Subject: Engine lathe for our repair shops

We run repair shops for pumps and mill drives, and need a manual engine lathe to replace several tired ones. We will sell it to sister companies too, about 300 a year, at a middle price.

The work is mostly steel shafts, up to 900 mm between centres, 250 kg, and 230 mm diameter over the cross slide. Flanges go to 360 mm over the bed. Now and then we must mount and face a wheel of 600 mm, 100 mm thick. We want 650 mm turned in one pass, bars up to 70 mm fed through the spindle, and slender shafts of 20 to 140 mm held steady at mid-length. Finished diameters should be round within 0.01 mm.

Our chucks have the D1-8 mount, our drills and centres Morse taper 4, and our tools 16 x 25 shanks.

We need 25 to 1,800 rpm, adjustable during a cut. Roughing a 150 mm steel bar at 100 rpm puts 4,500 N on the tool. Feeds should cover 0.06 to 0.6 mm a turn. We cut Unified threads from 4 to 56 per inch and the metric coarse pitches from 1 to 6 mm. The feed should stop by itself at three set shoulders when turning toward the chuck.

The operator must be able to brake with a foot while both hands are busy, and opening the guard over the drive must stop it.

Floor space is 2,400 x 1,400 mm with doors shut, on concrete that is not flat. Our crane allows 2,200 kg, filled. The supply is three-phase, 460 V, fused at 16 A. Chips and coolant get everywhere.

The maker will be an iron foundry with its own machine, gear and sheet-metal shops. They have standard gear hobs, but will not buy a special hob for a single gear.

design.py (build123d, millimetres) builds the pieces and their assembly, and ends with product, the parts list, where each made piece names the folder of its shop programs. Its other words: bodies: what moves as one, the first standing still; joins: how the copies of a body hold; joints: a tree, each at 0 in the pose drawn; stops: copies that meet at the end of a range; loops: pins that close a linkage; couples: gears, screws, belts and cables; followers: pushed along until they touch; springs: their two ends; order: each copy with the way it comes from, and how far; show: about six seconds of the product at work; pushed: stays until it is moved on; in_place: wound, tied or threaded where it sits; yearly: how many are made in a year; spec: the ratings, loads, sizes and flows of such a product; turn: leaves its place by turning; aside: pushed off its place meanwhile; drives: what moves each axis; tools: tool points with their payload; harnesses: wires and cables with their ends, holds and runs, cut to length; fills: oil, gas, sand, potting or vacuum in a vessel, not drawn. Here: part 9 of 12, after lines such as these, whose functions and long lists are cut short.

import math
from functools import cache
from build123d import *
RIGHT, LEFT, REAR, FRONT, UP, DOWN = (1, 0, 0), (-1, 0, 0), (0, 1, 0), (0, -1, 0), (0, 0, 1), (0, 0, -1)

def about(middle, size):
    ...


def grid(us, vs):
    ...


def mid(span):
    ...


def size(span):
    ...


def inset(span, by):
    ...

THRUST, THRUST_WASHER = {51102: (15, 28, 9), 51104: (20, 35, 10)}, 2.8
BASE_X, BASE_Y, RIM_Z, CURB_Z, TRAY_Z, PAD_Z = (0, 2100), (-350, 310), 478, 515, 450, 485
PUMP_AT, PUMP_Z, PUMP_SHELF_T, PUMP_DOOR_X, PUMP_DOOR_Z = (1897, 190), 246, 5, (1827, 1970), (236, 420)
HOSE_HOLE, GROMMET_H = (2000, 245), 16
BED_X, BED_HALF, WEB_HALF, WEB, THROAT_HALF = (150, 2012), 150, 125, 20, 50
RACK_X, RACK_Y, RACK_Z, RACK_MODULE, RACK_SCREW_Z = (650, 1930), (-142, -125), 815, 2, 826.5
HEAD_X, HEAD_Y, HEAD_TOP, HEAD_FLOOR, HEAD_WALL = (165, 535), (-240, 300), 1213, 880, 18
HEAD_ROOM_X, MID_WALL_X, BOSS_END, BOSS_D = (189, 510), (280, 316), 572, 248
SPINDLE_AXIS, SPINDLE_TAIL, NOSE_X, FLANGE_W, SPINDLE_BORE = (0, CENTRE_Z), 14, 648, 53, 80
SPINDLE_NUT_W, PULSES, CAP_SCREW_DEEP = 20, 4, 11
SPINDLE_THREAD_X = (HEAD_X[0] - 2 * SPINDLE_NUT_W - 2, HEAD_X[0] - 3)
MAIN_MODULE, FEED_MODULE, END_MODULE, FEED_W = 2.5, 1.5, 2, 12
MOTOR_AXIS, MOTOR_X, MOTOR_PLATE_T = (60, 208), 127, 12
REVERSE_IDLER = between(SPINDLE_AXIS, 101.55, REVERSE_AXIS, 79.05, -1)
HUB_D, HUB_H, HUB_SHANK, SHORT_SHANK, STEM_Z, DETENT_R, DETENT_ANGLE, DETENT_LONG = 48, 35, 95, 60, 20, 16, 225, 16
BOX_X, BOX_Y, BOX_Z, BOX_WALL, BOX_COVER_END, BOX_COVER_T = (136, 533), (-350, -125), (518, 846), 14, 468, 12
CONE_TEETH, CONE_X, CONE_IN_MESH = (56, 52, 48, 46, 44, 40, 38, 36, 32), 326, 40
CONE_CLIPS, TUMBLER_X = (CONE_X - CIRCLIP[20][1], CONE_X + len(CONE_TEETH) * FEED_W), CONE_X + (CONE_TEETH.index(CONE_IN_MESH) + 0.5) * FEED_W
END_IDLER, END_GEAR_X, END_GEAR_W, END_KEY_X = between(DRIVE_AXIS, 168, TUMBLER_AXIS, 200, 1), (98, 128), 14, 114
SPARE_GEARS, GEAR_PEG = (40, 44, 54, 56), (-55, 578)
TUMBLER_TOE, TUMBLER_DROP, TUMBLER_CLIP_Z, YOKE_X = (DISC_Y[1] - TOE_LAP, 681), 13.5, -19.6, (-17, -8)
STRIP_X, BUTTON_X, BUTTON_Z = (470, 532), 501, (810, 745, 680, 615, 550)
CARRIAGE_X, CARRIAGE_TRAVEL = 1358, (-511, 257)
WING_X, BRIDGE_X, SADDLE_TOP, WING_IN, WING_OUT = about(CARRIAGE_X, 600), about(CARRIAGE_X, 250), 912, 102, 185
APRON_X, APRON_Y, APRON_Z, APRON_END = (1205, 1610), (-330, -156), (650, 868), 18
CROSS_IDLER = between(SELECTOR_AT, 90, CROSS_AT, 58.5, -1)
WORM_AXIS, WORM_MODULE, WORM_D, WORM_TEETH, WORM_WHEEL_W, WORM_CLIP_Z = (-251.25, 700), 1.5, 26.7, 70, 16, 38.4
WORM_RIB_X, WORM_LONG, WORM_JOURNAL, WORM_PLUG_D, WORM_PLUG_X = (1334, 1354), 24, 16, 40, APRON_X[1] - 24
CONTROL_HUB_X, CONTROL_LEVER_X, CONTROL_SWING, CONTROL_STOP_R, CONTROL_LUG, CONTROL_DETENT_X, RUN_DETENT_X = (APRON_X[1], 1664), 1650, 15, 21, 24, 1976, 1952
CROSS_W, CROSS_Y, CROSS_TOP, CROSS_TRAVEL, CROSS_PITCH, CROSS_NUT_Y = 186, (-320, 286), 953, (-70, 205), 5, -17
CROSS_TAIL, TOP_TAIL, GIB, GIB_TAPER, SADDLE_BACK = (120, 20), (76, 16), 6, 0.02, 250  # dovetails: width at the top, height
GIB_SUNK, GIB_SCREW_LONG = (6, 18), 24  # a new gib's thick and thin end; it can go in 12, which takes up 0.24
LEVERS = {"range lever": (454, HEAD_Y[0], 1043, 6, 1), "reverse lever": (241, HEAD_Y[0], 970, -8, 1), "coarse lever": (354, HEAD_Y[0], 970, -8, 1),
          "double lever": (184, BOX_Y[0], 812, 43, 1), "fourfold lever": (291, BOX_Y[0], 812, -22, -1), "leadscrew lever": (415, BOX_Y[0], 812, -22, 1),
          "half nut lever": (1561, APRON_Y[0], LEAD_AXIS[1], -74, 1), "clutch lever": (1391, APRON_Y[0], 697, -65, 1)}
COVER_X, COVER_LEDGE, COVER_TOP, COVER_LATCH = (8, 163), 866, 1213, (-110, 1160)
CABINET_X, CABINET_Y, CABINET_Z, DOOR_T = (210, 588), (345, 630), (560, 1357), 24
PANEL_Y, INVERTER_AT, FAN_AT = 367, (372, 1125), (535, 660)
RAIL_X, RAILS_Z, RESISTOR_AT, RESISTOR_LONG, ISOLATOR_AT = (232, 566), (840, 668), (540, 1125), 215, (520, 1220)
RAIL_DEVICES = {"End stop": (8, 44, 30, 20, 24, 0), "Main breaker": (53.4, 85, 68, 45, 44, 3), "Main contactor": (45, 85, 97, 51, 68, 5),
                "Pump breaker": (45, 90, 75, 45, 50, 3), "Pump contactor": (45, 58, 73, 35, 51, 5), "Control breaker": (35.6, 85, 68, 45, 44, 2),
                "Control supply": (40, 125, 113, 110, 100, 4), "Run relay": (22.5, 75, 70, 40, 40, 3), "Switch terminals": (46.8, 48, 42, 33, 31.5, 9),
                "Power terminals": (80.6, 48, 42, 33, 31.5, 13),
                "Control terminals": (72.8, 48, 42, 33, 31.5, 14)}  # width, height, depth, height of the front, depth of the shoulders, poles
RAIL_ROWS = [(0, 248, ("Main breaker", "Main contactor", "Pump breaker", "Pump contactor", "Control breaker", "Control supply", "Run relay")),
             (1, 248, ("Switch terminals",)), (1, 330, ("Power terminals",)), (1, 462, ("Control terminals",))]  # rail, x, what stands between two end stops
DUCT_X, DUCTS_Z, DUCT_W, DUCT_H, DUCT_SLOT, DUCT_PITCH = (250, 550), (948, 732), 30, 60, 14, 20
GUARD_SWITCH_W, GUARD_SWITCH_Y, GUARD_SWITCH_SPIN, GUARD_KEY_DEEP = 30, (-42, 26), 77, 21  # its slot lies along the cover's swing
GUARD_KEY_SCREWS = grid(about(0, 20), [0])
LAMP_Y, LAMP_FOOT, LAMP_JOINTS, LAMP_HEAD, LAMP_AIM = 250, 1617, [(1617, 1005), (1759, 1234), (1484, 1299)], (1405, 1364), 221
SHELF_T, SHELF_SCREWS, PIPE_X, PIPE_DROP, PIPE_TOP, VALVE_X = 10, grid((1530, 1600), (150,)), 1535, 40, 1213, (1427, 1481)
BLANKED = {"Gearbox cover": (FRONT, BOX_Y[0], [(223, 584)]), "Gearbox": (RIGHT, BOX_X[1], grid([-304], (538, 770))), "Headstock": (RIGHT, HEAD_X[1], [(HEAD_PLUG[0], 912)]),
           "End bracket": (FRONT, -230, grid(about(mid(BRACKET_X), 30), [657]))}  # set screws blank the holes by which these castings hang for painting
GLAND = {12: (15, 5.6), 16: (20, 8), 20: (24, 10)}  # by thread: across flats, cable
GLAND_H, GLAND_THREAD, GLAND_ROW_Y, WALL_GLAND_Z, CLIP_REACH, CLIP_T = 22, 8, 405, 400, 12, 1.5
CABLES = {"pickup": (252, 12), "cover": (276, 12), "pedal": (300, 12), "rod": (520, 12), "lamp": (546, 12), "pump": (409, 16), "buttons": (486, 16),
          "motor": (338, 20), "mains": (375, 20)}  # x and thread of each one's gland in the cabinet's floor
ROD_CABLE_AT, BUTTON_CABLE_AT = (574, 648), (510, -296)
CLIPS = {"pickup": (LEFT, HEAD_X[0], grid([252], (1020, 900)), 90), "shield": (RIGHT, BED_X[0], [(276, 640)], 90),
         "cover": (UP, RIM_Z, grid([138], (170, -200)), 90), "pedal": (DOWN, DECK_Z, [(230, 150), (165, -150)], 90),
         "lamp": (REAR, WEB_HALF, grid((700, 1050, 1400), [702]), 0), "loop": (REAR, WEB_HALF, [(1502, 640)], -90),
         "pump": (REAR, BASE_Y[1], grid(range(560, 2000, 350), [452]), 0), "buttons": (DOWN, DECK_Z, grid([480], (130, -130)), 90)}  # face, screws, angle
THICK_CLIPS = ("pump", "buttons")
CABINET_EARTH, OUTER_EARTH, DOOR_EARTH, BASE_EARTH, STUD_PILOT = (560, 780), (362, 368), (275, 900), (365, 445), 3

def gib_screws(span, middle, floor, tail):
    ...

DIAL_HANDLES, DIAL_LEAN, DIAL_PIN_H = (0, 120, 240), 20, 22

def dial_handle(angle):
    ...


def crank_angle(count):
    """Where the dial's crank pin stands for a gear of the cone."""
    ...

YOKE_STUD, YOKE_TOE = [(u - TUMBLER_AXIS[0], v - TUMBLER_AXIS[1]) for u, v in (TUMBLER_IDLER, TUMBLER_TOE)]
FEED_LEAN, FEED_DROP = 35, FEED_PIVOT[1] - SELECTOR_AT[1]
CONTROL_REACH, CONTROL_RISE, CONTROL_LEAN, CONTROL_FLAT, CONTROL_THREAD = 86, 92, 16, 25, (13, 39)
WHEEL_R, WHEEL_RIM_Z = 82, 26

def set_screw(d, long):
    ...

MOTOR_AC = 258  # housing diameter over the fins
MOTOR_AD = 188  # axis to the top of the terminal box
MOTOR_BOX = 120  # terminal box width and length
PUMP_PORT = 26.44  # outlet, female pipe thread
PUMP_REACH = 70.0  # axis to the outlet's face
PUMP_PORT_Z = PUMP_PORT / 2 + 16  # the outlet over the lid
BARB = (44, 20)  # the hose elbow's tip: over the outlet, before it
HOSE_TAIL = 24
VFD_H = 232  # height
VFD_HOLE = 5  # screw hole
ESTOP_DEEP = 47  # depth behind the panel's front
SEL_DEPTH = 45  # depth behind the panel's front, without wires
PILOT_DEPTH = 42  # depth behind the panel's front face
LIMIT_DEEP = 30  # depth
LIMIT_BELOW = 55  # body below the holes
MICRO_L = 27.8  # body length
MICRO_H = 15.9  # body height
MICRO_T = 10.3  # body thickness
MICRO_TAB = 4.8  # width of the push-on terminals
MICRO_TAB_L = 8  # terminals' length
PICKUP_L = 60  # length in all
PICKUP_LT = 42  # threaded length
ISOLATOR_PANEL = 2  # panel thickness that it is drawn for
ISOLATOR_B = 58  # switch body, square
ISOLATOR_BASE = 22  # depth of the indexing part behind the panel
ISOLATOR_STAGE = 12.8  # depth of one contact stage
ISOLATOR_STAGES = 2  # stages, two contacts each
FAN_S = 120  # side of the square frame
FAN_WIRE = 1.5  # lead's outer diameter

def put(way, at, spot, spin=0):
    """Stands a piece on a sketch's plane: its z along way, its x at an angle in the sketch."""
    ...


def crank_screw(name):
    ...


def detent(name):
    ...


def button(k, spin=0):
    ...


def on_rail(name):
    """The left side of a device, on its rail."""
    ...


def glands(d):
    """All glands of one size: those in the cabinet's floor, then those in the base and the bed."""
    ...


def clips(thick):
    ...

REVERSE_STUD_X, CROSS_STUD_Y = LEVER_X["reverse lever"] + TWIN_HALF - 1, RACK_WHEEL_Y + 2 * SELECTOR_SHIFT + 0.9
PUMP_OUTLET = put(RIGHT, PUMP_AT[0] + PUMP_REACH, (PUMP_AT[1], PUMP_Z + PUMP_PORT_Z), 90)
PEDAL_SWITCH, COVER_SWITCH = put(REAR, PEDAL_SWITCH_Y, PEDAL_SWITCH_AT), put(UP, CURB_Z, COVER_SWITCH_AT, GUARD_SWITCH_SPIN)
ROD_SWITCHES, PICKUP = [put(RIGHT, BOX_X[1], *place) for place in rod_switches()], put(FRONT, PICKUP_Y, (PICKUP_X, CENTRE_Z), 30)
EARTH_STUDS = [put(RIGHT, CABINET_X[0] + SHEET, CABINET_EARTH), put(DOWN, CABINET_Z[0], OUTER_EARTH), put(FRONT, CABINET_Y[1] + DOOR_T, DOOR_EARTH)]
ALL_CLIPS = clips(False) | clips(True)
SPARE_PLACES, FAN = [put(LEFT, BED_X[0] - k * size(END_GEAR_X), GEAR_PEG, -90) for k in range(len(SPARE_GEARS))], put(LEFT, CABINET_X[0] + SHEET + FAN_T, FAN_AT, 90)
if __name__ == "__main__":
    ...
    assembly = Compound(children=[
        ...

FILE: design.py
        *[put(way, face, spot) * set_screw(6, 6) for way, face, spots in BLANKED.values() for spot in spots],  # Set screw M6x6
    ])


# ---- Words of the product
IRON, FINE_IRON, BRONZE, ALUMINIUM = "cast iron", "cast iron GJL-300", "bronze CuSn12", "aluminium 5052-H32"
MILD, SHEET_STEEL, FREE_CUTTING, C45 = "mild steel S235", "steel DC01", "free-cutting steel 11SMnPb30", "steel C45"
ALLOY, GEAR_STEEL, RACE = "alloy steel 42CrMo4", "case-hardening steel 16MnCr5", "bearing steel 100Cr6"
GREY, LIGHT_GREY, WHITE, BLUE, BLACK_PAINT = "#c6c5bc paint", "#dcdcd9 paint", "#e6e8ea paint", "#1c56b4 paint", "black paint"
BRIGHT, GROUND, DARK, BLACKENED, CHROME, BARE_IRON = "bright steel", "ground steel", "dark steel", "blackened steel", "chrome", "cast iron"
BLACK, RED, GREEN = "black plastic", "#d0281e plastic", "#14a078 plastic"
MOTOR, INVERTER = "IEC foot motor 132S B3, 5.5 kW, 1450 rpm, 400/690 V", "frequency inverter 7.5 kW, 400 V, 17 A, 150 x 232 x 232"
SMALL_THRUST, LARGE_THRUST = (f"axial ball bearing {number}, bore {bore}, outside {d}, {high} high" for number, (bore, d, high) in THRUST.items())
PLUNGER = "ball plunger M8 x 16, slot, steel, heavy spring of 38 to 65 N, with thread-locking patch"
SPEED_POT, STOP_BUTTON = "panel potentiometer 22 mm, 5 kOhm, with knob", "emergency stop button 22 mm, 40 mm head, twist release, 2 NC"
JOG_BUTTON_UNIT, PUMP_SWITCH = "industrial push button 22 mm, momentary, flush", "panel selector switch 22 mm, 2 positions, maintained"
PILOT_LAMP, LAMP = "signal lamp 22 mm, LED, 24 V AC/DC, red, screw terminals", "halogen machine lamp 24 V 50 W on an arm with friction joints"
LOCK, VALVE = "quarter-turn cabinet lock 22 mm, grip 28", "coolant cock M16 x 1.5: ball valve with lever, nozzle 240 on a friction ball joint"
LIMIT_SWITCH, MICROSWITCH = "limit switch 31 wide, plunger, 1 NC 1 NO, 240 V 3 A, with cable", "snap-action microswitch V3, plunger, 5 A 250 V, tabs 4.8"
SENSOR, MAIN_SWITCH = "inductive sensor M12, flush, 2 mm, PNP 24 V, plug M12", "main isolator 32 A 600 V, 0-1, 3-pole, plate 64 x 64"
OIL_PUMP = "reversible trochoid oil pump, 1.5 cm3 a turn, spigot 47, tang drive, ports M10 x 1"
CABINET_FAN = "axial fan 120 x 120 x 25, 24 V, 135 m3/h"
FILTER_UNIT, GUARD_SWITCH = "cabinet air filter 124 x 124 with mat, IP54", "safety interlock switch with a coded radius key, positive break, 2 NC, 240 V 3 A, with cable"
SHIFTS = {"double": ("Long fork-1", "double slider", "Slider 60 45-1"), "fourfold": ("Long fork-2", "fourfold slider", "Slider 30 60-1"), "leadscrew": ("Long fork-3", "lead slider", "Lead slider-1"),
          "reverse": ("Short fork-1", "reverse slider", "Slider 60 45-2"), "coarse": ("Short fork-2", "coarse slider", "Slider 30 60-2")}  # by lever: fork, what it slides, and that gear
WHEEL_FEED = -math.pi * 16 * RACK_MODULE * 18 / 72  # of the carriage, for one turn of its handwheel
DIAL_TURN = [crank_angle(count) - crank_angle(CONE_IN_MESH) for count in (CONE_TEETH[0], CONE_TEETH[-1])]
TUMBLER_TRAVEL = [x - TUMBLER_X for x in inset((CONE_X, CONE_CLIPS[1]), FEED_W / 2)]
STEADY_OFF = {"steady clamp": -335, "steady nut": 4500, "steady": 450}  # slid onto the gap block, unscrewed and lifted away
PITCH = {3: 0.5, 4: 0.7, 5: 0.8, 6: 1, 8: 1.25, 10: 1.5, 12: 1.75, 16: 2, 20: 2.5}


def copies(name, last, first=1):
    return [f"{name}-{k}" for k in range(first, last + 1)]


def point(place, z=0):
    return [round(c, 4) for c in (place * Pos(0, 0, z)).position]


def out(place, length=1):
    """The way of a place's z."""
    return [round(length * c, 6) for c in place.z_axis.direction]


def thread(outside, d, place, span, pitch=None, **more):
    return {"male": outside, "d": d, "pitch": pitch or PITCH[d], "from": point(place, span[0]), "to": point(place, span[1]), **more}


def male(d, span, pitch=None, **more):
    return thread(True, d, Location(), span, pitch, **more)


def female(d, way, span, spot=(0, 0), pitch=None, **more):
    return thread(False, d, put(way, 0, spot), span, pitch, **more)


def gib_threads(way, span, *slide):
    return [female(6, way, [at + math.copysign(GIB_SUNK[1] + deep, mid(span) - at) for deep in (0, GIB_SCREW_LONG + 2)], spot) for at, spot in gib_screws(span, *slide)]


def made(folder, material, finish, *threads):
    return {"folder": folder, "material": material, "finish": finish, **({"threads": list(threads)} if threads else {})}


def bought(name, material, finish, grams, *threads, **more):
    return {"bought": name, "material": material, "finish": finish, "grams": grams, **({"threads": list(threads)} if threads else {}), **more}


def joint(kind, name, carrier, place, **more):
    """Each joint has the name of the body that it moves."""
    return {"name": name, "type": kind, "on": carrier, "moves": name, "at": point(place), "axis": out(place), **more}


def hinge(name, carrier, place, **more):
    return joint("hinge", name, carrier, place, **more)


def slide(name, carrier, place, travel, **more):
    return joint("slide", name, carrier, place, range=travel, **more)


def loop(first, second, place, **more):
    return {"between": [first, second], "at": point(place), "axis": out(place), **more}


def turns(travel, pitch):
    return sorted(360 * end / pitch for end in travel)


def stop(name, at, moving, fixed):
    return {"joint": name, "at": at, "between": [moving, fixed]}


def geared(follows, drive, ratio, follower, driver, **more):
    return {"follows": follows, "drive": drive, "ratio": ratio, "between": [follower, driver], **more}


def step(names, way=None, travel=None):
    return {"put": names, "from": way, "travel": travel} if way else {"put": names}


def path(names, *moves):
    return {"put": names, "path": moves}


def locked_detent(name, number):
    """A lever's ball plunger is set, and its lock screw jammed against it."""
    way = out(detent(name), -1)
    return step([f"Detent-{number}", f"Detent ball-{number}"], way, 40), step([f"Set screw M8x10-{11 + list(LEVERS).index(name)}"], way, 24)


def seated(name, *way_out):
    """A crank's screw goes home in the seat of its shaft."""
    return path([f"Set screw M6x16-{9 + list(LEVERS).index(name)}"], out(crank_screw(name), 44 if name == "half nut lever" else 18), *way_out)


def bushed(gear, bush, way):
    return {"group": gear, "steps": [step([gear]), step([bush], way, 20)]}


LEVER_SHAFTS = dict(zip(copies("Lever hub", 8), [*copies("Lever shaft", 6), "Half nut shaft-1", "Short lever shaft-1"]))


def ringed(hub, *rings):
    """A lever's hub takes its shaft and O-ring, and goes into its bore."""
    return [{"group": hub, "steps": [step([hub]), step([LEVER_SHAFTS[hub]], REAR, 30), *[step([f"Hub ring-{k}"], REAR, HUB_SHANK) for k in rings]]}, step([f"@{hub}"], FRONT, 100)]


def railed(row):
    """A row of devices slides onto its rail, between two end stops."""
    return [step([name], RIGHT, size(RAIL_X)) for name in (f"End stop-{2 * row + 1}", *[f"{device}-1" for device in RAIL_ROWS[row][2]], f"End stop-{2 * row + 2}")]


def gland_copy(name):
    d = CABLES[name.split()[0]][1]
    return f"Gland M{d}-{list(glands(d)).index(name) + 1}"


def clip_copy(name):
    thick = name.split()[0] in THICK_CLIPS
    return f"{'Large' if thick else 'Small'} clip-{list(clips(thick)).index(name) + 1}"


def clipping(row):
    """The steps that fit a row of clips and their screws; those under the deck come in through the motor's door."""
    names, way = [name for name in ALL_CLIPS if name.split()[0] == row], CLIPS[row][0]
    rows = [clip_copy(name) for name in names], [f"Button screw M4x12-{13 + list(ALL_CLIPS).index(name)}" for name in names]
    return [path(some, (0, 0, -70), (-550, 0, 0)) if way == DOWN else step(some, way, 20) for some in rows]


# ---- Wiring; a pole is named by its device, its row (a: upper, b: lower) and its number from the left
DEVICES = {"Q1": "Main breaker", "Q2": "Pump breaker", "Q3": "Control breaker", "K1": "Main contactor", "K2": "Pump contactor", "K3": "Run relay",
           "G1": "Control supply", "X1": "Power terminals", "X2": "Switch terminals", "X3": "Control terminals"}
PHASES, CORE_COLOURS = (1, 2, 3), ("brown", "black", "grey")
FEEDER, HEAVY, LIGHT, EARTH = "4 mm2 black 600 V", "2.5 mm2 black 600 V", "1 mm2 black 600 V", "2.5 mm2 green-yellow"
DC, DC_RETURN, SIGNAL = "0.75 mm2 blue", "0.75 mm2 white", "0.5 mm2 violet"
POWER_WIRES = [
    *[[f"L{k}", f"X1a mains.{k + 4}", f"Q0a.{k}", FEEDER, 12.5] for k in PHASES], *[[f"1L{k}", f"Q0b.{k}", f"Q1a.{k}", FEEDER, 12.5] for k in PHASES],
    *[[f"2L{k}", f"Q1b.{k}", f"K1b.{k}", HEAVY, 12] for k in PHASES], *[[f"3L{k}", f"K1a.{k}", f"line.{k}", HEAVY, 12] for k in PHASES],
    *[[net, f"load.{k}", f"X1a motor.{k}", HEAVY, 9.8] for k, net in zip(PHASES, "UVW")],
    *[[f"1L{k}", f"Q1a.{k}", f"Q2a.{k}", HEAVY, 0.7] for k in PHASES], *[[f"4L{k}", f"Q2b.{k}", f"K2a.{k}", LIGHT, 0.3] for k in PHASES],
    *[[f"{net}2", f"K2b.{k}", f"X1a pump.{k + 8}", LIGHT, 0.3] for k, net in zip(PHASES, "UVW")],
    *[[f"1L{k}", f"Q2a.{k}", f"Q3a.{k}", HEAVY, 0.4] for k in (1, 2)], *[[f"5L{k}", f"Q3b.{k}", f"G1b.{k}", LIGHT, 0.4] for k in (1, 2)],
    ["PE", "X1a mains.8", "line.4", EARTH], ["PE", "load.4", "X1a motor.4", EARTH], ["PE", "X1a pump.12", "G1b.4", "1 mm2 green-yellow"], ["PE", "X1a pump.13", "stud.1", EARTH]]
CONTROL_WIRES = [
    ["+24V", "G1a.1", "X3a.1", DC, 0.6], ["+24V", "G1a.2", "X3a.13", DC, 2.3], ["+24V", "G1a.1", "display.1", DC, 0.1], ["+24V", "G1a.2", "K3a.2", DC, 0.02],
    ["0V", "G1a.3", "X3a.14", DC_RETURN, 2.3], ["0V", "G1a.3", "display.2", DC_RETURN, 0.1], ["0V", "G1a.4", "X3a.5", DC_RETURN, 0.02], ["0V", "G1a.4", "K3b.3", DC_RETURN, 0.6],
    ["0V", "K3b.3", "K2b.5", DC_RETURN, 0.5], ["0V", "K2b.5", "K1b.5", DC_RETURN, 0.3], ["0V", "K1b.5", "inputs.1", DC_RETURN, 0.05],
    ["STOP", "X3a.2", "X2a.4", DC, 0.4], ["GUARD", "X2a.5", "K1a.5", DC, 0.4], ["GUARD", "K1a.5", "X2a.6", DC, 0.1], ["PUMP", "X3a.4", "K2a.5", DC, 0.2],
    ["READY", "X2a.7", "K3a.1", DC, 0.1], ["READY", "K3a.1", "X3a.9", DC, 0.1], ["RUN", "X3a.10", "K3a.3", DC, 0.05], ["RUN", "K3a.3", "K3b.1", DC, 0.05],
    ["+24V", "X3a.13", "X2a.8", DC, 0.2], ["0V", "X3a.14", "X2a.9", DC_RETURN, 0.2], ["PERMIT", "K3b.2", "K1b.4", DC, 0.02], ["ENABLE", "K1a.4", "inputs.2", DC, 0.02],
    *[[net, f"X3a.{pole}", f"inputs.{k}", SIGNAL, 0.01] for k, (net, pole) in enumerate((("FWD", 11), ("REV", 12), ("JOG", 3), ("+10V", 6), ("SPEED", 7), ("AGND", 8)), 3)],
    *[[net, f"X2a.{k}", f"display.{k + 2}", SIGNAL, 0.02] for k, net in enumerate(("+SENSOR", "0V", "PULSE"), 1)]]
BUTTON_CORES = [("+24V", "stop.2", "white", 0.6), ("STOP", "stop.1", "brown", 0.4), ("JOG", "jog.1", "green", 0.01), ("PUMP", "pump switch.1", "yellow", 0.2),
                ("0V", "pilot.2", "grey", 0.02), ("+10V", "speed.1", "pink", 0.01), ("SPEED", "speed.2", "blue", 0.01), ("AGND", "speed.3", "red", 0.01)]
MOTOR_ENTRY = [MOTOR_X + 110.5, MOTOR_AXIS[0] + MOTOR_BOX / 2 + 3, MOTOR_AXIS[1] + (MOTOR_AD + MOTOR_AC / 2) / 2 - 4]
POWER_Y, CONTROL_Y, INVERTER_FOOT, BUTTON_TRUNK = PANEL_Y + 20, PANEL_Y + 48, INVERTER_AT[1] - VFD_H / 2 + 2.5 * VFD_HOLE, (515, -293)


def end(copy, by, at, way, **more):
    return {"on": copy, "by": by, "at": at, "out": way, **more}


def pinned(copy, by, way, places, first=1, **more):
    return end(copy, by, [sum(c) / len(places) for c in zip(*places)], way, pins={str(k): p for k, p in enumerate(places, first)}, **more)


def poles(row, first, last):
    name, side = DEVICES[row[:2]], {"a": -1, "b": 1}[row[2]]
    wide, high, _, _, shoulder, count = RAIL_DEVICES[name]
    places = [point(on_rail(name) * Pos(wide * (k - 0.5) / count, side * high / 2, 7.5 + 0.55 * shoulder)) for k in range(first, last + 1)]
    return pinned(f"{name}-1", "ferrule", (0, 0, -side), places, first, row=RIGHT, **({"after": "@switchgear"} if row == "Q2a" else {}))


def inverter_poles(x, y, pitch):
    return end("Inverter housing-1", "ferrule", [INVERTER_AT[0] + x, PANEL_Y + y, INVERTER_FOOT], DOWN, row=RIGHT, pitch=pitch)


def isolator_poles(side):
    xs = [CABINET_X[0] + ISOLATOR_PANEL + ISOLATOR_BASE + (k + 0.5) * ISOLATOR_STAGE for k in range(ISOLATOR_STAGES)]
    places = [[x, ISOLATOR_AT[0] + side * ISOLATOR_B / 2, z] for z in about(ISOLATOR_AT[1], ISOLATOR_B / 2) for x in xs]
    return pinned("Isolator body-1", "ferrule", (0, side, 0), places[:3])


def ring(washer, place, way):
    return end(f"Washer M6-{washer}", "ring M6", point(place), way, row=out(place))


def held(*names):
    """Glands and clips, as holds."""
    holds = {}
    for name in names:
        if name in ALL_CLIPS:
            eye = ALL_CLIPS[name] * Pos(0, CLIP_REACH, GLAND[16 if name.split()[0] in THICK_CLIPS else 12][1] / 2 + CLIP_T) * Rot(0, 90, 0)
            holds[name] = {"by": clip_copy(name), "at": point(eye), "along": out(eye)}
        else:
            place = glands(CABLES[name.split()[0]][1])[name]
            holds[name] = {"by": gland_copy(name), "at": point(place, (GLAND_H - GLAND_THREAD) / 2), "along": out(place)}
    return holds


def clipped(row):
    """From clip to clip along a straight row."""
    spots = CLIPS[row][2]
    return [stop for k in range(len(spots)) for stop in (math.dist(*spots[:2]) + 2, f"{row} {k + 1}")][1:]

def panel_harness(name, wires, y, side, ducted, apart, runs):
    """Each row of poles drops through the nearest slot into its duct; a wrapped trunk at one side joins the two ducts, and goes on to what stands apart."""
    rows = {}
    for row, pole in (spot.split(".") for wire in wires for spot in wire[1:3] if spot[:2] in DEVICES):
        rows.setdefault(row, []).append(int(pole))
    ends, holds = {row: poles(row, min(used), max(used)) for row, used in rows.items()} | ducted, {}
    mouth = mid(DUCT_X) + side * size(DUCT_X) / 2
    for k, z in enumerate(DUCTS_Z, 1):
        slots = {row: round((spot["at"][0] - mid(DUCT_X)) / DUCT_PITCH) for row, spot in ends.items() if (spot["at"][2] > RAILS_Z[0]) == (z > RAILS_Z[0])}
        order = sorted(set(slots.values()), key=lambda slot: side * slot)
        tees = {slot: f"duct {k} tee {n}" for n, slot in enumerate(order[1:], 1)}
        holds |= {tee: {"at": [mid(DUCT_X) + (slot + side / 2) * DUCT_PITCH, y, z], "along": RIGHT} for slot, tee in tees.items()}
        holds[f"trunk {k}"] = {"at": [mouth + side * 22, y, z + math.copysign(40, RAILS_Z[0] - z)], "along": UP}
        for row, slot in slots.items():
            x, (_, y0, z0) = mid(DUCT_X) + slot * DUCT_PITCH, ends[row]["at"]
            near, way = min(y0, PANEL_Y + DUCT_H - 12), math.copysign(1, z0 - z)
            runs.append({"via": [row, 0, [x, near, z + way * (DUCT_W / 2 + 7)], [x, near, z + way * 8], tees.get(slot, tees[order[1]])], "dressed": True})
        runs.append({"via": [stop for tee in tees.values() for stop in (0, tee)][1:], "in": f"Duct-{k}", "dressed": True})
        runs.append({"via": [tees[order[-1]], 0, [mouth + side * 22, y, z], f"trunk {k}"], "dressed": True})
    return {"name": name, "after": "Nut M6-4", "ends": ends | apart, "holds": holds, "runs": [*runs, {"via": ["trunk 1", 138, "trunk 2"], "cover": "spiral"}], "wires": wires}


def field_cable(name, kind, row, first, cores, far, via, after, **more):
    """From the terminals, through its gland, to a unit on the machine; fed: the step at which a cable that comes with its unit is led in."""
    holds = held(*[stop for stop in via if isinstance(stop, str)])
    cable = {"kind": kind, "d": GLAND[CABLES[name][1]][1], "from": "rail", "to": "unit", "cores": [[net, str(first + k), str(pin), *rest] for k, (net, pin, *rest) in enumerate(cores)]}
    later = {"after": more["fed"]} if "fed" in more else {}
    return {"name": name.capitalize(), "after": after, "ends": {"rail": poles(row, first, first + len(cores) - 1) | later, "unit": far} | more.get("ends", {}),
            "holds": {key: hold | later for key, hold in holds.items()} | more.get("holds", {}), "runs": [["rail", *via, "unit"], *more.get("runs", [])], "cables": [cable], "wires": more.get("wires", [])}


def phase_cores(nets, amps):
    return [*[(net, k, colour, amps) for k, net, colour in zip(PHASES, nets, CORE_COLOURS)], ("PE", 4, "green-yellow")]


def button_poles(copy, k, deep, spots, by="screw"):
    return pinned(copy, by, REAR, [point(button(k) * Pos(*spot, -deep)) for spot in spots])


def switch_tabs(k):
    tabs = [(-9, 3 - MICRO_H / 2 - MICRO_TAB_L), *grid([MICRO_L / 2 + MICRO_TAB_L - 3], (4.5, -1.5))]  # common, closed, open
    return pinned(f"Rod switch-{k}", "solder", RIGHT, [point(ROD_SWITCHES[k - 1] * Pos(*tab, (MICRO_T + MICRO_TAB) / 2)) for tab in tabs])


def switch_lead(copy, switch, below):
    entry = switch * Pos(0, -below, LIMIT_DEEP / 2) * Rot(90, 0, 0)
    return end(copy, "lead", point(entry), out(entry))


def harnesses():
    wired = "Nut M6-4"
    buttons = {"pump switch": button_poles("Switch contacts-2", 4, SEL_DEPTH, [(0, -15), (0, 15)]),
               "pilot": button_poles("Pilot body-1", 3, PILOT_DEPTH, [(-6, 0), (6, 0)]),
               "jog": button_poles("Switch contacts-1", 2, SEL_DEPTH, [(0, -15), (0, 15)]),
               "stop": button_poles("Estop contacts-1", 1, ESTOP_DEEP, grid([-5], (-14, 14))),
               "speed": button_poles("Speed pot-1", 0, 40, grid((-5, 0, 5), [0]))}
    tees = {f"{name} tee": {"at": [*BUTTON_TRUNK, z], "along": UP} for name, z in zip(list(buttons)[:4], BUTTON_Z[::-1])}
    return [
        panel_harness("Power", POWER_WIRES, POWER_Y, -1, {"line": inverter_poles(-30, 105, 12), "load": inverter_poles(25, 105, 12)},
                      {"Q0a": isolator_poles(1), "Q0b": isolator_poles(-1), "stud": ring(1, EARTH_STUDS[0] * Pos(0, 0, 3), FRONT)},
                      [{"via": ["trunk 1", 360, [228, 420, 1100], [246, 450, 1205], "Q0b"], "cover": "ties"},
                       {"via": ["trunk 1", 440, [228, 440, 1020], [240, 585, 1130], [246, 585, 1205], "Q0a"], "cover": "ties"}, ["trunk 2", 170, "stud"]]),
        panel_harness("Control", CONTROL_WIRES, CONTROL_Y, 1, {"inputs": inverter_poles(50, 170, 5)}, {"display": {"board": "Display board-1", "ref": "J1"}},
                      [{"via": ["trunk 1", 585, [572, 470, 1050], [560, 470, 1290], "display"], "cover": "ties"}]),
        {"name": "Resistor", "after": wired,
         "ends": {"brake": inverter_poles(60, 135, 12), "resistor": end("Braking resistor-1", "lead", [RESISTOR_AT[0], PANEL_Y + 15, RESISTOR_AT[1] - RESISTOR_LONG / 2 + 17.5], DOWN, row=RIGHT)},
         "runs": [["brake", 205, [490, 450, 990], "resistor"]], "wires": [[net, f"brake.{k}", f"resistor.{k}", "1.5 mm2 white silicone", 2] for k, net in enumerate(("DC+", "BRAKE"), 1)]},
        {"name": "Fan", "after": wired, "ends": {"rail": poles("X2b", 8, 9), "fan": end("Fan leads-1", "lead", point(FAN * Pos(0, -FAN_S / 2 - 12, FAN_WIRE / 2)), FRONT, row=UP)},
         "runs": [["rail", 150, [290, 428, 608], [250, 436, 640], "fan"]], "wires": [["+24V", "rail.8", "fan.1", "AWG24 red", 0.16], ["0V", "rail.9", "fan.2", "AWG24 black", 0.16]]},
        {"name": "Door earth", "after": "@cabinet door", "ends": {"cabinet": ring(1, EARTH_STUDS[0] * Pos(0, 0, 3.8), UP), "door": ring(3, EARTH_STUDS[2] * Pos(0, 0, 3), UP)},
         "runs": [["cabinet", 330, [265, 590, 985], "door"]], "wires": [["PE", "cabinet.1", "door.1", EARTH + " flex"]]},
        {"name": "Frame earth", "after": wired, "ends": {"cabinet": ring(2, EARTH_STUDS[1] * Pos(0, 0, 3), FRONT), "base": ring(4, put(REAR, BASE_Y[1], BASE_EARTH), UP)},
         "runs": [["cabinet", 135, "base"]], "wires": [["PE", "cabinet.1", "base.1", "6 mm2 green-yellow"]]},
        {"name": "Coolant hose", "after": "Grommet-1",
         "ends": {"pump": end("Hose elbow-1", "fitting", point(PUMP_OUTLET * Pos(BARB[0], 0, BARB[1])), UP),
                  "pipe": end("Hose tail-1", "fitting", [PIPE_X, LAMP_Y, SADDLE_TOP - PIPE_DROP - HOSE_TAIL], DOWN, after="Nozzle-1")},
         "holds": {"grommet": {"by": "Grommet-1", "at": [*HOSE_HOLE, TRAY_Z], "along": UP}},
         "runs": [["pump", 148, "grommet", 1200, [1800, HOSE_HOLE[1], 560], [1450, LAMP_Y, 400], "pipe"]], "cables": [{"kind": "black coolant hose", "d": 16, "from": "pump", "to": "pipe"}]},
        field_cable("mains", "4x2.5 cable", "X1b", 5, phase_cores(("L1", "L2", "L3"), 12.5), {"by": "open", "at": [CABLES["mains"][0], GLAND_ROW_Y, 300], "out": UP}, [87, "mains", 255], wired),
        field_cable("motor", "4x2.5 screened cable", "X1b", 1, phase_cores("UVW", 9.8), end("Motor housing-1", "lead", MOTOR_ENTRY, REAR), [88, "motor", 205, "motor wall", 235], wired),
        field_cable("pump", "4x1 cable", "X1b", 9, phase_cores(("U2", "V2", "W2"), 0.3), end("Coolant pump-1", "lead", [PUMP_AT[0] + 32, PUMP_AT[1] - 70, PUMP_Z + 110], RIGHT),
                    [90, "pump", 260, [440, 370, 455], *clipped("pump"), 205, [2030, 385, 420], "pump wall", 290, [2040, 145, 370]], wired),
        field_cable("pedal", "2x0.75 cable", "X2b", 6, [("GUARD", 1, "brown", 0.1), ("READY", 2, "blue", 0.1)], switch_lead("Limit switch-1", PEDAL_SWITCH, LIMIT_BELOW),
                    [95, "pedal", 205, "pedal wall", 200, "pedal 1", 315, "pedal 2", 280], wired),
        field_cable("cover", "2x0.75 cable", "X2b", 4, [("STOP", 1, "brown", 0.4), ("GUARD", 2, "blue", 0.4)], switch_lead("Guard switch-1", COVER_SWITCH, -GUARD_SWITCH_Y[0]),
                    [90, "cover", 385, [270, 375, 505], [250, 300, 524], [215, 255, 486], [148, 250, 484], "cover 1", 372, "cover 2", 172, [126, -290, 528]], "Limit switch screw-3"),
        field_cable("pickup", "3x0.34 screened cable", "X2b", 1, [("+SENSOR", 1, "brown", 0.02), ("0V", 3, "blue", 0.02), ("PULSE", 4, "black", 0.01)],
                    end("Pickup barrel-1", "M12 4", point(PICKUP, -PICKUP_L), REAR), [90, "pickup", 340, [248, 370, 485], [236, 300, 540], [180, 262, 570], "shield 1", 262, "pickup 2", 121, "pickup 1", 140], wired),
        field_cable("lamp", "2x0.75 flex cable", "X3b", 13, [("+24V", 1, "brown", 2.1), ("0V", 2, "blue", 2.1)], end("Lamp foot-1", "lead", [LAMP_FOOT, LAMP_Y, SADDLE_TOP + SHELF_T], DOWN),
                    [90, "lamp", 470, [560, 370, 500], [572, 270, 530], [600, 170, 620], *clipped("lamp"), 120, "loop 1", 695, [1550, 190, 480]], "Cap screw M5x16-7"),
        field_cable("rod", "4x0.5 cable", "X3b", 9, [("READY", 1, "white", 0.1), ("RUN", 2, "brown", 0.05), ("FWD", 3, "green", 0.01), ("REV", 4, "yellow", 0.01)],
                    {"by": "strip", "at": [ROD_CABLE_AT[0], -WEB_HALF - 10, ROD_CABLE_AT[1]], "along": FRONT}, [90, "rod", 375, [530, 370, 500], [550, 280, 560], "rod wall", 280], wired,
                    ends={"reverse": switch_tabs(1), "forward": switch_tabs(2)}, holds={"tee": {"at": [568, -165, ROD_CABLE_AT[1]], "along": FRONT}},
                    runs=[["unit", 32, "tee", 90, "forward"], ["tee", 42, "reverse"]],
                    wires=[["READY", "unit.1", "forward.1", "0.5 mm2 white", 0.1], ["OFF", "forward.2", "reverse.1", "0.5 mm2 grey", 0.05], ["RUN", "unit.2", "reverse.2", "0.5 mm2 brown", 0.05],
                           ["FWD", "unit.3", "forward.3", "0.5 mm2 green", 0.01], ["REV", "unit.4", "reverse.3", "0.5 mm2 yellow", 0.01]]),
        field_cable("buttons", "8x0.5 screened cable", "X3b", 1, [(net, k, colour, amps) for k, (net, _, colour, amps) in enumerate(BUTTON_CORES, 1)],
                    {"by": "strip", "at": [*BUTTON_CABLE_AT, BOX_Z[0] + 14], "along": UP}, [87, "buttons", 205, "buttons wall", 205, "buttons 1", 262, "buttons 2", 295, [500, -240, 400]], "Switch contacts-2",
                    fed=wired, ends=buttons, holds=tees, runs=[["unit", 20, *[stop for pair in zip(tees, (65.2, 65.2, 65.2, 80)) for stop in pair], "speed"], *map(list, zip(tees, (21, 23, 30, 24), buttons))],
                    wires=[*[[net, f"unit.{k}", pole, f"0.5 mm2 {colour}", amps] for k, (net, pole, colour, amps) in enumerate(BUTTON_CORES, 1)],
                           *[["STOP", a, b, "0.5 mm2 brown", 0.2] for a, b in (("stop.1", "jog.2"), ("jog.2", "pilot.1"), ("pilot.1", "pump switch.2"))]]),
    ]


product = {
    "name": "Precision engine lathe 457 x 1000, variable speed",
    "yearly": 300,
    "pieces": {
        "Base": made("base", IRON, GREY),
        "Levelling screw": {"bought": "ISO4017 M16x90", "finish": BLACKENED},
        "Nut M16": {"bought": "ISO4032 M16", "finish": BLACKENED},
        "Stud M16": {"bought": "ROD M16x115"},
        "Motor plate": made("motor_plate", MILD, GREY),
        "Motor housing": bought(MOTOR, "aluminium", "grey paint", 28560),
        "Motor cowl": bought(MOTOR, "mild steel", "grey paint", 1260),
        "Motor shaft": bought(MOTOR, C45, BRIGHT, 12180),
        "Bolt M10x25": {"bought": "ISO4017 M10x25"},
        "Brake spring": made("brake_spring", "spring steel", BLACKENED),
        "Brake arm": made("brake_arm", MILD, BLACKENED),
        "Brake anchor": made("brake_anchor", MILD, BLACKENED),
        "Brake stud": made("brake_stud", C45, BRIGHT),
        "Brake shoe": made("brake_shoe", MILD, BLACKENED),
        "Brake lining": bought("woven brake lining 20 x 5, 101 long", "phenolic", "brown plastic", 16),
        "Pedal arm": made("pedal_arm", MILD, GREY),
        "Tread": made("tread", MILD, GREY),
        "Pedal shaft": made("pedal_shaft", C45, BRIGHT),
        "Pin 8x50": {"bought": "ISO2338 8x50"},
        "Limit switch": bought(LIMIT_SWITCH, "pa6", RED, 90),
        "Limit plunger": bought(LIMIT_SWITCH, "stainless steel", BRIGHT, 8),
        "Guard switch": bought(GUARD_SWITCH, "pa6", RED, 90),
        "Guard key": bought(GUARD_SWITCH, "stainless steel", BRIGHT, 19, *[female(4, UP, (0, 4), s) for s in GUARD_KEY_SCREWS]),
        "Limit switch screw": {"bought": "ISO4762 M4x40"},
        "Motor pulley": made("motor_pulley", IRON, BARE_IRON),
        "Pump shelf": made("pump_shelf", MILD, GREY),
        "Coolant pump": bought("coolant immersion pump 25 L/min, 180 deep, 90 W, 400 V", "aluminium", "grey paint", 3800, female(PUMP_PORT, RIGHT, (PUMP_REACH - 15, PUMP_REACH), (0, PUMP_PORT_Z), 1.814)),
        "Cap screw M6x16": {"bought": "ISO4762 M6x16"},
        "Cover screw": {"bought": "ISO7380 M6x12"},
        "Hose elbow": bought("hose elbow G3/4, barb 10", "brass", "brass", 140, male(PUMP_PORT, (-12, 0), 1.814)),
        "Hose tail": bought("hose tail M16 x 1.5 female, barb 10", "brass", "brass", 28, female(16, UP, (0, 9), pitch=1.5)),
        "Grommet": bought("hose grommet 30, bore 16", "rubber NBR", "black rubber", 60),
        "Bed": made("bed", FINE_IRON, GREY, female(12, RIGHT, (BED_X[0], BED_X[0] + WEB), GEAR_PEG)),
        "Bed bolt": {"bought": "ISO4762 M16x45"},
        "Gap block": made("gap_block", FINE_IRON, GREY),
        "Cap screw M12x35": {"bought": "ISO4762 M12x35"},
        "Rack": made("rack", C45, BRIGHT),
        "Gap rack": made("gap_rack", C45, BRIGHT),
        "Cap screw M6x25": {"bought": "ISO4762 M6x25"},
        "Gearbox": made("gearbox", IRON, GREY),
        "Twin gear 60 30": made("twin_gear_60_30", GEAR_STEEL, BRIGHT),
        "Gear 45": made("gear_45", GEAR_STEEL, BRIGHT),
        "Feed output shaft": made("feed_output_shaft", C45, GROUND),
        "Key 6x6x56": bought("round-ended key 6 x 6 x 56 to DIN 6885", C45, BRIGHT, 15.5),
        "Key 6x6x20": bought("round-ended key 6 x 6 x 20 to DIN 6885", C45, BRIGHT, 5.3),
        "Bearing 6004 outer": {"bought": "BEARING 6004"},
        "Bearing 6004 inner": {"bought": "BEARING 6004"},
        "Set screw M6x6": {"bought": "ISO4026 M6x6"},
        "Lead slider": made("lead_slider", GEAR_STEEL, BRIGHT),
        "Lead output shaft": made("lead_output_shaft", C45, GROUND),
        "Slider 60 45": made("slider_60_45", GEAR_STEEL, BRIGHT),
        "Slider 30 60": made("slider_30_60", GEAR_STEEL, BRIGHT),
        "Sliding shaft": made("sliding_shaft", C45, GROUND),
        "Twin gear 30 45": made("twin_gear_30_45", GEAR_STEEL, BRIGHT),
        "Cone gear 56": made("cone_gear_56", GEAR_STEEL, BRIGHT),
        "Cone gear 52": made("cone_gear_52", GEAR_STEEL, BRIGHT),
        "Cone gear 48": made("cone_gear_48", GEAR_STEEL, BRIGHT),
        "Cone gear 46": made("cone_gear_46", GEAR_STEEL, BRIGHT),
        "Cone gear 44": made("cone_gear_44", GEAR_STEEL, BRIGHT),
        "Cone gear 40": made("cone_gear_40", GEAR_STEEL, BRIGHT),
        "Cone gear 38": made("cone_gear_38", GEAR_STEEL, BRIGHT),
        "Cone gear 36": made("cone_gear_36", GEAR_STEEL, BRIGHT),
        "Cone gear 32": made("cone_gear_32", GEAR_STEEL, BRIGHT),
        "Cone shaft": made("cone_shaft", C45, GROUND),
        "Key 6x6x100": bought("round-ended key 6 x 6 x 100 to DIN 6885", C45, BRIGHT, 27.9),
        "Circlip 20": bought("shaft circlip DIN 471 20 x 1.2, groove 19 x 1.3", "spring steel", BLACKENED, 1.3, flexible=True),
        "Tumbler yoke": made("tumbler_yoke", IRON, BARE_IRON, female(12, RIGHT, (YOKE_X[0], -5.1), YOKE_STUD)),
        "Lock pin": bought("hardened locating pin with a ball head of 6, M4", "hardened steel", GROUND, 2.8, male(4, (-8, 0))),
        "Idler": made("idler", GEAR_STEEL, BRIGHT),
        "Idler stud": made("idler_stud", C45, GROUND, male(12, (-12, -2.7))),
        "Tumbler pinion": made("tumbler_pinion", GEAR_STEEL, BRIGHT),
        "Circlip 32": bought("shaft circlip DIN 471 32 x 1.5, groove 30.3 x 1.6", "spring steel", BLACKENED, 3.5, flexible=True),
        "Tumbler shaft": made("tumbler_shaft", C45, GROUND),
        "Tumbler spring": made("tumbler_spring", "spring steel", BLACKENED),
        "Spring washer": bought("support washer 20 x 32 x 2", C45, BRIGHT, 8),
        "Drain plug": bought("screw plug DIN 908 M12 x 1.5", "mild steel", "zinc steel", 18, male(12, (-12, 0), 1.5)),
        "Large plug": bought("screw plug DIN 908 M20 x 1.5", "mild steel", "zinc steel", 45, male(20, (-14, 0), 1.5)),
        "Button plate": made("button_plate", ALUMINIUM, WHITE),
        "Speed pot": bought(SPEED_POT, "pa6", CHROME, 30, male(22, (-16, 0), 1.5)),
        "Speed knob": bought(SPEED_POT, "pa6", BLACK, 10),
        "Panel nut": bought("ring nut M22 x 1.5 for panel devices", "pa6", BLACK, 2, female(22, UP, (-7, -2), pitch=1.5)),
        "Estop body": bought(STOP_BUTTON, "pa6", "yellow plastic", 14, male(22, (-13, -0.5), 1.5)),
        "Estop head": bought(STOP_BUTTON, "pa6", RED, 14),
        "Estop contacts": bought(STOP_BUTTON, "pa6", BLACK, 28),
        "Jog barrel": bought(JOG_BUTTON_UNIT, "pa6", CHROME, 12, male(22, (-16, -2), 1.5)),
        "Jog button": bought(JOG_BUTTON_UNIT, "pa6", GREEN, 2.5),
        "Pilot body": bought(PILOT_LAMP, "pa6", RED, 17.3, male(22, (-27.3, 0), 1.5)),
        "Switch head": bought(PUMP_SWITCH, "pa6", CHROME, 12, male(22, (-16, -2), 1.5)),
        "Switch handle": bought(PUMP_SWITCH, "pa6", GREEN, 7),
        "Switch contacts": bought("contact block 1 NO, 240 V 3 A, on its carrier for a 22 mm head", "pa6", BLACK, 20, female(22, UP, (-16, -12), pitch=1.5)),
        "Plate screw": {"bought": "ISO7380 M4x8"},
        "Gearbox cover": made("gearbox_cover", IRON, GREY),
        "Gearbox gasket": made("gearbox_gasket", "rubber NBR", "black rubber"),
        "Left bearing plate": made("left_bearing_plate", MILD, BLACKENED),
        "Right bearing plate": made("right_bearing_plate", MILD, BLACKENED),
        "Index plate": made("index_plate", ALUMINIUM, WHITE),
        "Stop pin": bought("hardened dowel pin 5 x 12 to DIN 6325", "hardened steel", GROUND, 1.8),
        "Shift crank": made("shift_crank", C45, BLACKENED),
        "Shift pin": {"bought": "ISO2338 8x36"},
        "Long fork": made("long_fork", BRONZE, "bronze"),
        "Short fork": made("short_fork", BRONZE, "bronze"),
        "Lever hub": made("lever_hub", FREE_CUTTING, CHROME, female(10, REAR, (8, HUB_D / 2), (0, STEM_Z))),
        "Lever shaft": made("lever_shaft", C45, GROUND),
        "Lever stem": made("lever_stem", FREE_CUTTING, CHROME, male(10, (0, 19)), male(10, (31, 52))),
        "Lever knob": bought("taper knob 25 x 54, M10, phenolic", "phenolic", BLACK, 24, female(10, UP, (0, 18))),
        "Detent": bought(PLUNGER, "mild steel", BLACKENED, 4.8, male(8, (-DETENT_LONG, 0))),
        "Detent ball": bought(PLUNGER, "hardened steel", BRIGHT, 0.4),
        "Index pin": bought("hardened dowel pin 6 x 30 to DIN 6325", "hardened steel", GROUND, 6.6),
        "Selector dial": made("selector_dial", FREE_CUTTING, CHROME, *[thread(False, 10, dial_handle(a), (14, 30)) for a in DIAL_HANDLES]),
        "Dial seal": bought("lip seal 16 x 24 x 5", "rubber NBR", "black rubber", 3),
        "Dial spring": made("dial_spring", "spring steel", BLACKENED),
        "Selector disc": made("selector_disc", C45, BLACKENED),
        "Cross pin": {"bought": "ISO2338 4x40"},
        "Sight glass": bought("oil sight glass M20 x 1.5", "brass", "brass", 30, male(20, (-10, 0), 1.5)),
        "Lever plate": made("lever_plate", ALUMINIUM, BLUE),
        "Headstock": made("headstock", FINE_IRON, GREY, female(12, RIGHT, (REVERSE_STUD_X, MID_WALL_X[0] + 10), REVERSE_IDLER), female(12, RIGHT, (HEAD_X[0], HEAD_X[0] + 16), COVER_LATCH)),
        "Headstock plate": made("headstock_plate", ALUMINIUM, WHITE),
        "Range crank": made("range_crank", C45, BLACKENED),
        "Pin 12x45": {"bought": "ISO2338 12x45"},
        "Long stem": made("long_stem", FREE_CUTTING, CHROME, male(10, (0, 19)), male(10, (53, 74))),
        "Short stem": made("short_stem", FREE_CUTTING, CHROME, male(10, (0, 16)), male(10, (16, 34))),
        "Drive shaft": made("drive_shaft", C45, GROUND),
        "Reverse shaft": made("reverse_shaft", C45, GROUND),
        "Range fork": made("range_fork", IRON, BARE_IRON),
        "Fork rail": made("fork_rail", C45, GROUND),
        "Bearing 6204 outer": {"bought": "BEARING 6204"},
        "Bearing 6204 inner": {"bought": "BEARING 6204"},
        "Back gear": made("back_gear", GEAR_STEEL, GROUND),
        "Key 8x7x50": bought("round-ended key 8 x 7 x 50 to DIN 6885", C45, BRIGHT, 21.2),
        "Range gear": made("range_gear", GEAR_STEEL, GROUND),
        "Layshaft": made("layshaft", C45, GROUND),
        "Key 8x7x160": bought("round-ended key 8 x 7 x 160 to DIN 6885", C45, BRIGHT, 69.6),
        "Bore cap": bought("sealing cap 52 x 7", "rubber NBR", "black rubber", 18),
        "Input gear": made("input_gear", GEAR_STEEL, GROUND),
        "Input shaft": made("input_shaft", GEAR_STEEL, GROUND),
        "Key 8x7x28": bought("round-ended key 8 x 7 x 28 to DIN 6885", C45, BRIGHT, 11.6),
        "Bearing 6206 outer": {"bought": "BEARING 6206"},
        "Bearing 6206 inner": {"bought": "BEARING 6206"},
        "Input cap": made("input_cap", MILD, BLACKENED),
        "Input seal": bought("lip seal DIN 3760, 30 x 47 x 7", "rubber NBR", "black rubber", 14),
        "Bearing 32020 cup": bought("taper roller bearing 32020, 100 x 150 x 32", RACE, GROUND, 600),
        "Bearing 32020 cone": bought("taper roller bearing 32020, 100 x 150 x 32", RACE, GROUND, 1300),
        "Bearing 32022 cup": bought("taper roller bearing 32022, 110 x 170 x 38", RACE, GROUND, 950),
        "Bearing 32022 cone": bought("taper roller bearing 32022, 110 x 170 x 38", RACE, GROUND, 2100),
        "Spindle cap": made("spindle_cap", IRON, GREY),
        "Cap screw M6x70": {"bought": "ISO4762 M6x70"},
        "Cap screw M8x25": {"bought": "ISO4762 M8x25"},
        "Bull gear": made("bull_gear", GEAR_STEEL, GROUND),
        "Spindle feed gear": made("spindle_feed_gear", GEAR_STEEL, GROUND),
        "Spindle": made("spindle", ALLOY, GROUND, male(100, [x - NOSE_X for x in SPINDLE_THREAD_X], 2)),
        "Nose cam": made("nose_cam", ALLOY, BLACKENED),
        "Set screw M6x16": {"bought": "ISO4026 M6x16"},
        "Key 12x8x70": bought("round-ended key 12 x 8 x 70 to DIN 6885", C45, BRIGHT, 50.8),
        "Bearing 6020 outer": {"bought": "BEARING 6020"},
        "Bearing 6020 inner": {"bought": "BEARING 6020"},
        "Pulse nut": made("pulse_nut", C45, BLACKENED, female(100, UP, (0, SPINDLE_NUT_W), pitch=2)),
        "Set screw M8x10": {"bought": "ISO4026 M8x10"},
        "Pickup bracket": made("pickup_bracket", MILD, "zinc steel"),
        "Pickup barrel": bought(SENSOR, "brass", "nickel", 28, male(12, (-PICKUP_LT, 0), 1)),
        "Pickup nuts": bought(SENSOR, "brass", "nickel", 9.3, female(12, UP, (-14.7, -4.2), pitch=1)),
        "Headstock lid": made("headstock_lid", IRON, GREY),
        "Tool mat": made("tool_mat", "rubber NBR", "#b8302a rubber"),
        "Quadrant": made("quadrant", IRON, GREY, female(12, UP, (END_GEAR_X[1] - BED_X[0], 0))),
        **{f"End gear {count}": made(f"end_gear_{count}", C45, BLACKENED) for count in (48, 80, *SPARE_GEARS)},
        "End idler": made("end_idler", C45, BLACKENED),
        "Metric idler": made("metric_idler", C45, BLACKENED),
        "Gear peg": made("gear_peg", FREE_CUTTING, BLACKENED, male(12, (-18, -2.7))),
        "Quadrant stud": made("quadrant_stud", C45, GROUND, male(12, (-12, -2.7))),
        "Input pulley": made("input_pulley", IRON, BARE_IRON),
        "Belt": bought("V-belt B 77, 17 x 11, inside length 1956", "rubber", "black rubber", 370, flexible=True),
        "Saddle": made("saddle", FINE_IRON, GREY),
        "Keeper": made("keeper", IRON, BARE_IRON),
        "Vee wiper": made("vee_wiper", "rubber NBR", "black rubber"),
        "Flat wiper": made("flat_wiper", "rubber NBR", "black rubber"),
        "Tail wiper": made("tail_wiper", "rubber NBR", "black rubber"),
        "Button screw M4x12": {"bought": "ISO7380 M4x12"},
        "Lock block": made("lock_block", C45, BLACKENED),
        "Carriage lock": bought("clamping lever M12 x 90", "mild steel", BLACKENED, 190, male(12, (-90, -60))),
        "Way pump": bought("one-shot oil pump M20 x 1.5, 2 cc", "brass", "copper", 150, male(20, (-15, 0), 1.5)),
        "Apron": made("apron", IRON, GREY, female(12, REAR, (CROSS_STUD_Y - 16, CROSS_STUD_Y), CROSS_IDLER), female(WORM_PLUG_D, RIGHT, (APRON_X[1] - APRON_END, APRON_X[1]), WORM_AXIS, 1.5)),
        "Apron plate": made("apron_plate", ALUMINIUM, BLUE),
        "Half nut": made("half_nut", BRONZE, "bronze"),
        "Half nut cam": made("half_nut_cam", C45, BLACKENED),
        "Half nut shaft": made("half_nut_shaft", C45, GROUND),
        "Interlock bar": made("interlock_bar", C45, GROUND),
        "Clutch crank": made("clutch_crank", C45, BLACKENED),
        "Clutch pin": bought("hardened dowel pin 12 x 100 to DIN 6325", "hardened steel", GROUND, 88),
        "Feed clutch": made("feed_clutch", GEAR_STEEL, BRIGHT),
        "Short lever shaft": made("short_lever_shaft", C45, GROUND),
        "Worm": made("worm", GEAR_STEEL, GROUND),
        "Rod gear": made("rod_gear", GEAR_STEEL, BRIGHT),
        "Gear 47": made("gear_47", GEAR_STEEL, BRIGHT),
        "Worm plug": made("worm_plug", BRONZE, "bronze", male(WORM_PLUG_D, [APRON_X[1] - WORM_PLUG_X - deep for deep in (APRON_END, 0)], 1.5)),
        "Feed sleeve": made("feed_sleeve", C45, GROUND),
        "Sleeve seal": bought("lip seal DIN 3760, 32 x 47 x 7", "rubber NBR", "black rubber", 13),
        "Worm wheel": made("worm_wheel", BRONZE, "bronze"),
        "Gear 72": made("gear_72", GEAR_STEEL, BRIGHT),
        "Rack pinion": made("rack_pinion", GEAR_STEEL, GROUND),
        "Gear 60": made("gear_60", GEAR_STEEL, BRIGHT),
        "Selector shaft": made("selector_shaft", C45, GROUND),
        "Key 6x6x70": bought("round-ended key 6 x 6 x 70 to DIN 6885", C45, BRIGHT, 19.4),
        "Handwheel shaft": made("handwheel_shaft", GEAR_STEEL, GROUND),
        "Carriage dial": made("carriage_dial", FREE_CUTTING, CHROME),
        "Key 5x5x20": bought("round-ended key 5 x 5 x 20 to DIN 6885", C45, BRIGHT, 3.7),
        "Handwheel": made("handwheel", IRON, CHROME, female(8, UP, (WHEEL_RIM_Z - 6, WHEEL_RIM_Z + 8), (WHEEL_R, 0))),
        "Nut M12": {"bought": "ISO4032 M12"},
        "Wheel handle": made("wheel_handle", FREE_CUTTING, CHROME, male(8, (-12, -2))),
        "Feed lever": made("feed_lever", C45, CHROME, thread(False, 10, Rot(180 - FEED_LEAN, 0, 0), (14, 26))),
        "Level window": bought("oil level window 26 x 66", "acrylic", "aluminium", 12),
        "Control hub": made("control_hub", FREE_CUTTING, BLACKENED, female(12, RIGHT, (-CONTROL_FLAT, -CONTROL_THREAD[0]), (0, CONTROL_LEVER_X - CONTROL_HUB_X[0]))),
        "Gate cup": made("gate_cup", FREE_CUTTING, BLACKENED),
        "Gate spring": made("gate_spring", "spring steel", BLACKENED),
        "Control lever": made("control_lever", "structural steel S355", BLACKENED, thread(True, 12, Rot(90, 0, 0), CONTROL_THREAD)),
        "Control knob": bought("taper knob 25 x 36, M12, phenolic", "phenolic", RED, 24, female(12, UP, (0, 18))),
        "Thread dial body": made("thread_dial_body", IRON, GREY),
        "Thread dial gear": made("thread_dial_gear", BRONZE, "bronze"),
        "Thread dial": made("thread_dial", FREE_CUTTING, CHROME),
        "Feed coupling": made("feed_coupling", C45, BLACKENED),
        "Rod switch": bought(MICROSWITCH, "pbt", BLACK, 6.1),
        "Rod switch plunger": bought(MICROSWITCH, "pbt", RED, 0.1),
        "Rod switch screw": {"bought": "ISO4762 M3x16"},
        "Switch cam": made("switch_cam", FREE_CUTTING, BLACKENED),
        "Hood spacer": bought("hexagon spacer M6 x 50, male and female", "mild steel", "zinc steel", 33, male(6, (-8, 0)), female(6, UP, (36, 50))),
        "Hood end": made("hood_end", SHEET_STEEL, BLACK_PAINT),
        "Leadscrew": made("leadscrew", C45, DARK),
        "Lead thrust race": bought(LARGE_THRUST, RACE, GROUND, 25),
        "Lead thrust washer": bought(LARGE_THRUST, RACE, GROUND, 13),
        "Shear pin": bought("brass shear pin 2 x 28", "brass", "brass", 0.7),
        "Feed rod": made("feed_rod", C45, DARK),
        "Control rod": made("control_rod", C45, DARK),
        "End bracket": made("end_bracket", IRON, GREY),
        "Cap screw M8x35": {"bought": "ISO4762 M8x35"},
        "Oiler": bought("ball oiler DIN 3410 F, 6", "brass", "brass", 1),
        "Stop rod": made("stop_rod", C45, DARK),
        "Stop cam": made("stop_cam", C45, BLACKENED),
        "Stop knob": made("stop_knob", FREE_CUTTING, BLACKENED),
        "Stop bearing": made("stop_bearing", IRON, GREY),
        "Trip lever": made("trip_lever", ALLOY, GREY),
        "Trip shaft": made("trip_shaft", ALLOY, GROUND),
        "Trip finger": made("trip_finger", C45, BLACKENED),
        "Washer M6": {"bought": "ISO7089 M6"},
        "Hood": made("hood", SHEET_STEEL, BLACK_PAINT),
        "Cross nut": made("cross_nut", BRONZE, "bronze", female(20, REAR, (-25, 25), pitch=CROSS_PITCH, left=True)),
        "Cross screw": made("cross_screw", C45, GROUND, male(20, (APRON_Y[0] - CROSS_NUT_Y - 22 - CROSS_TRAVEL[1], -200), CROSS_PITCH, left=True)),
        "Cross slide": made("cross_slide", FINE_IRON, DARK, *gib_threads(REAR, CROSS_Y, CARRIAGE_X, SADDLE_TOP, CROSS_TAIL)),
        "Swivel nut": made("swivel_nut", ALLOY, BLACKENED),
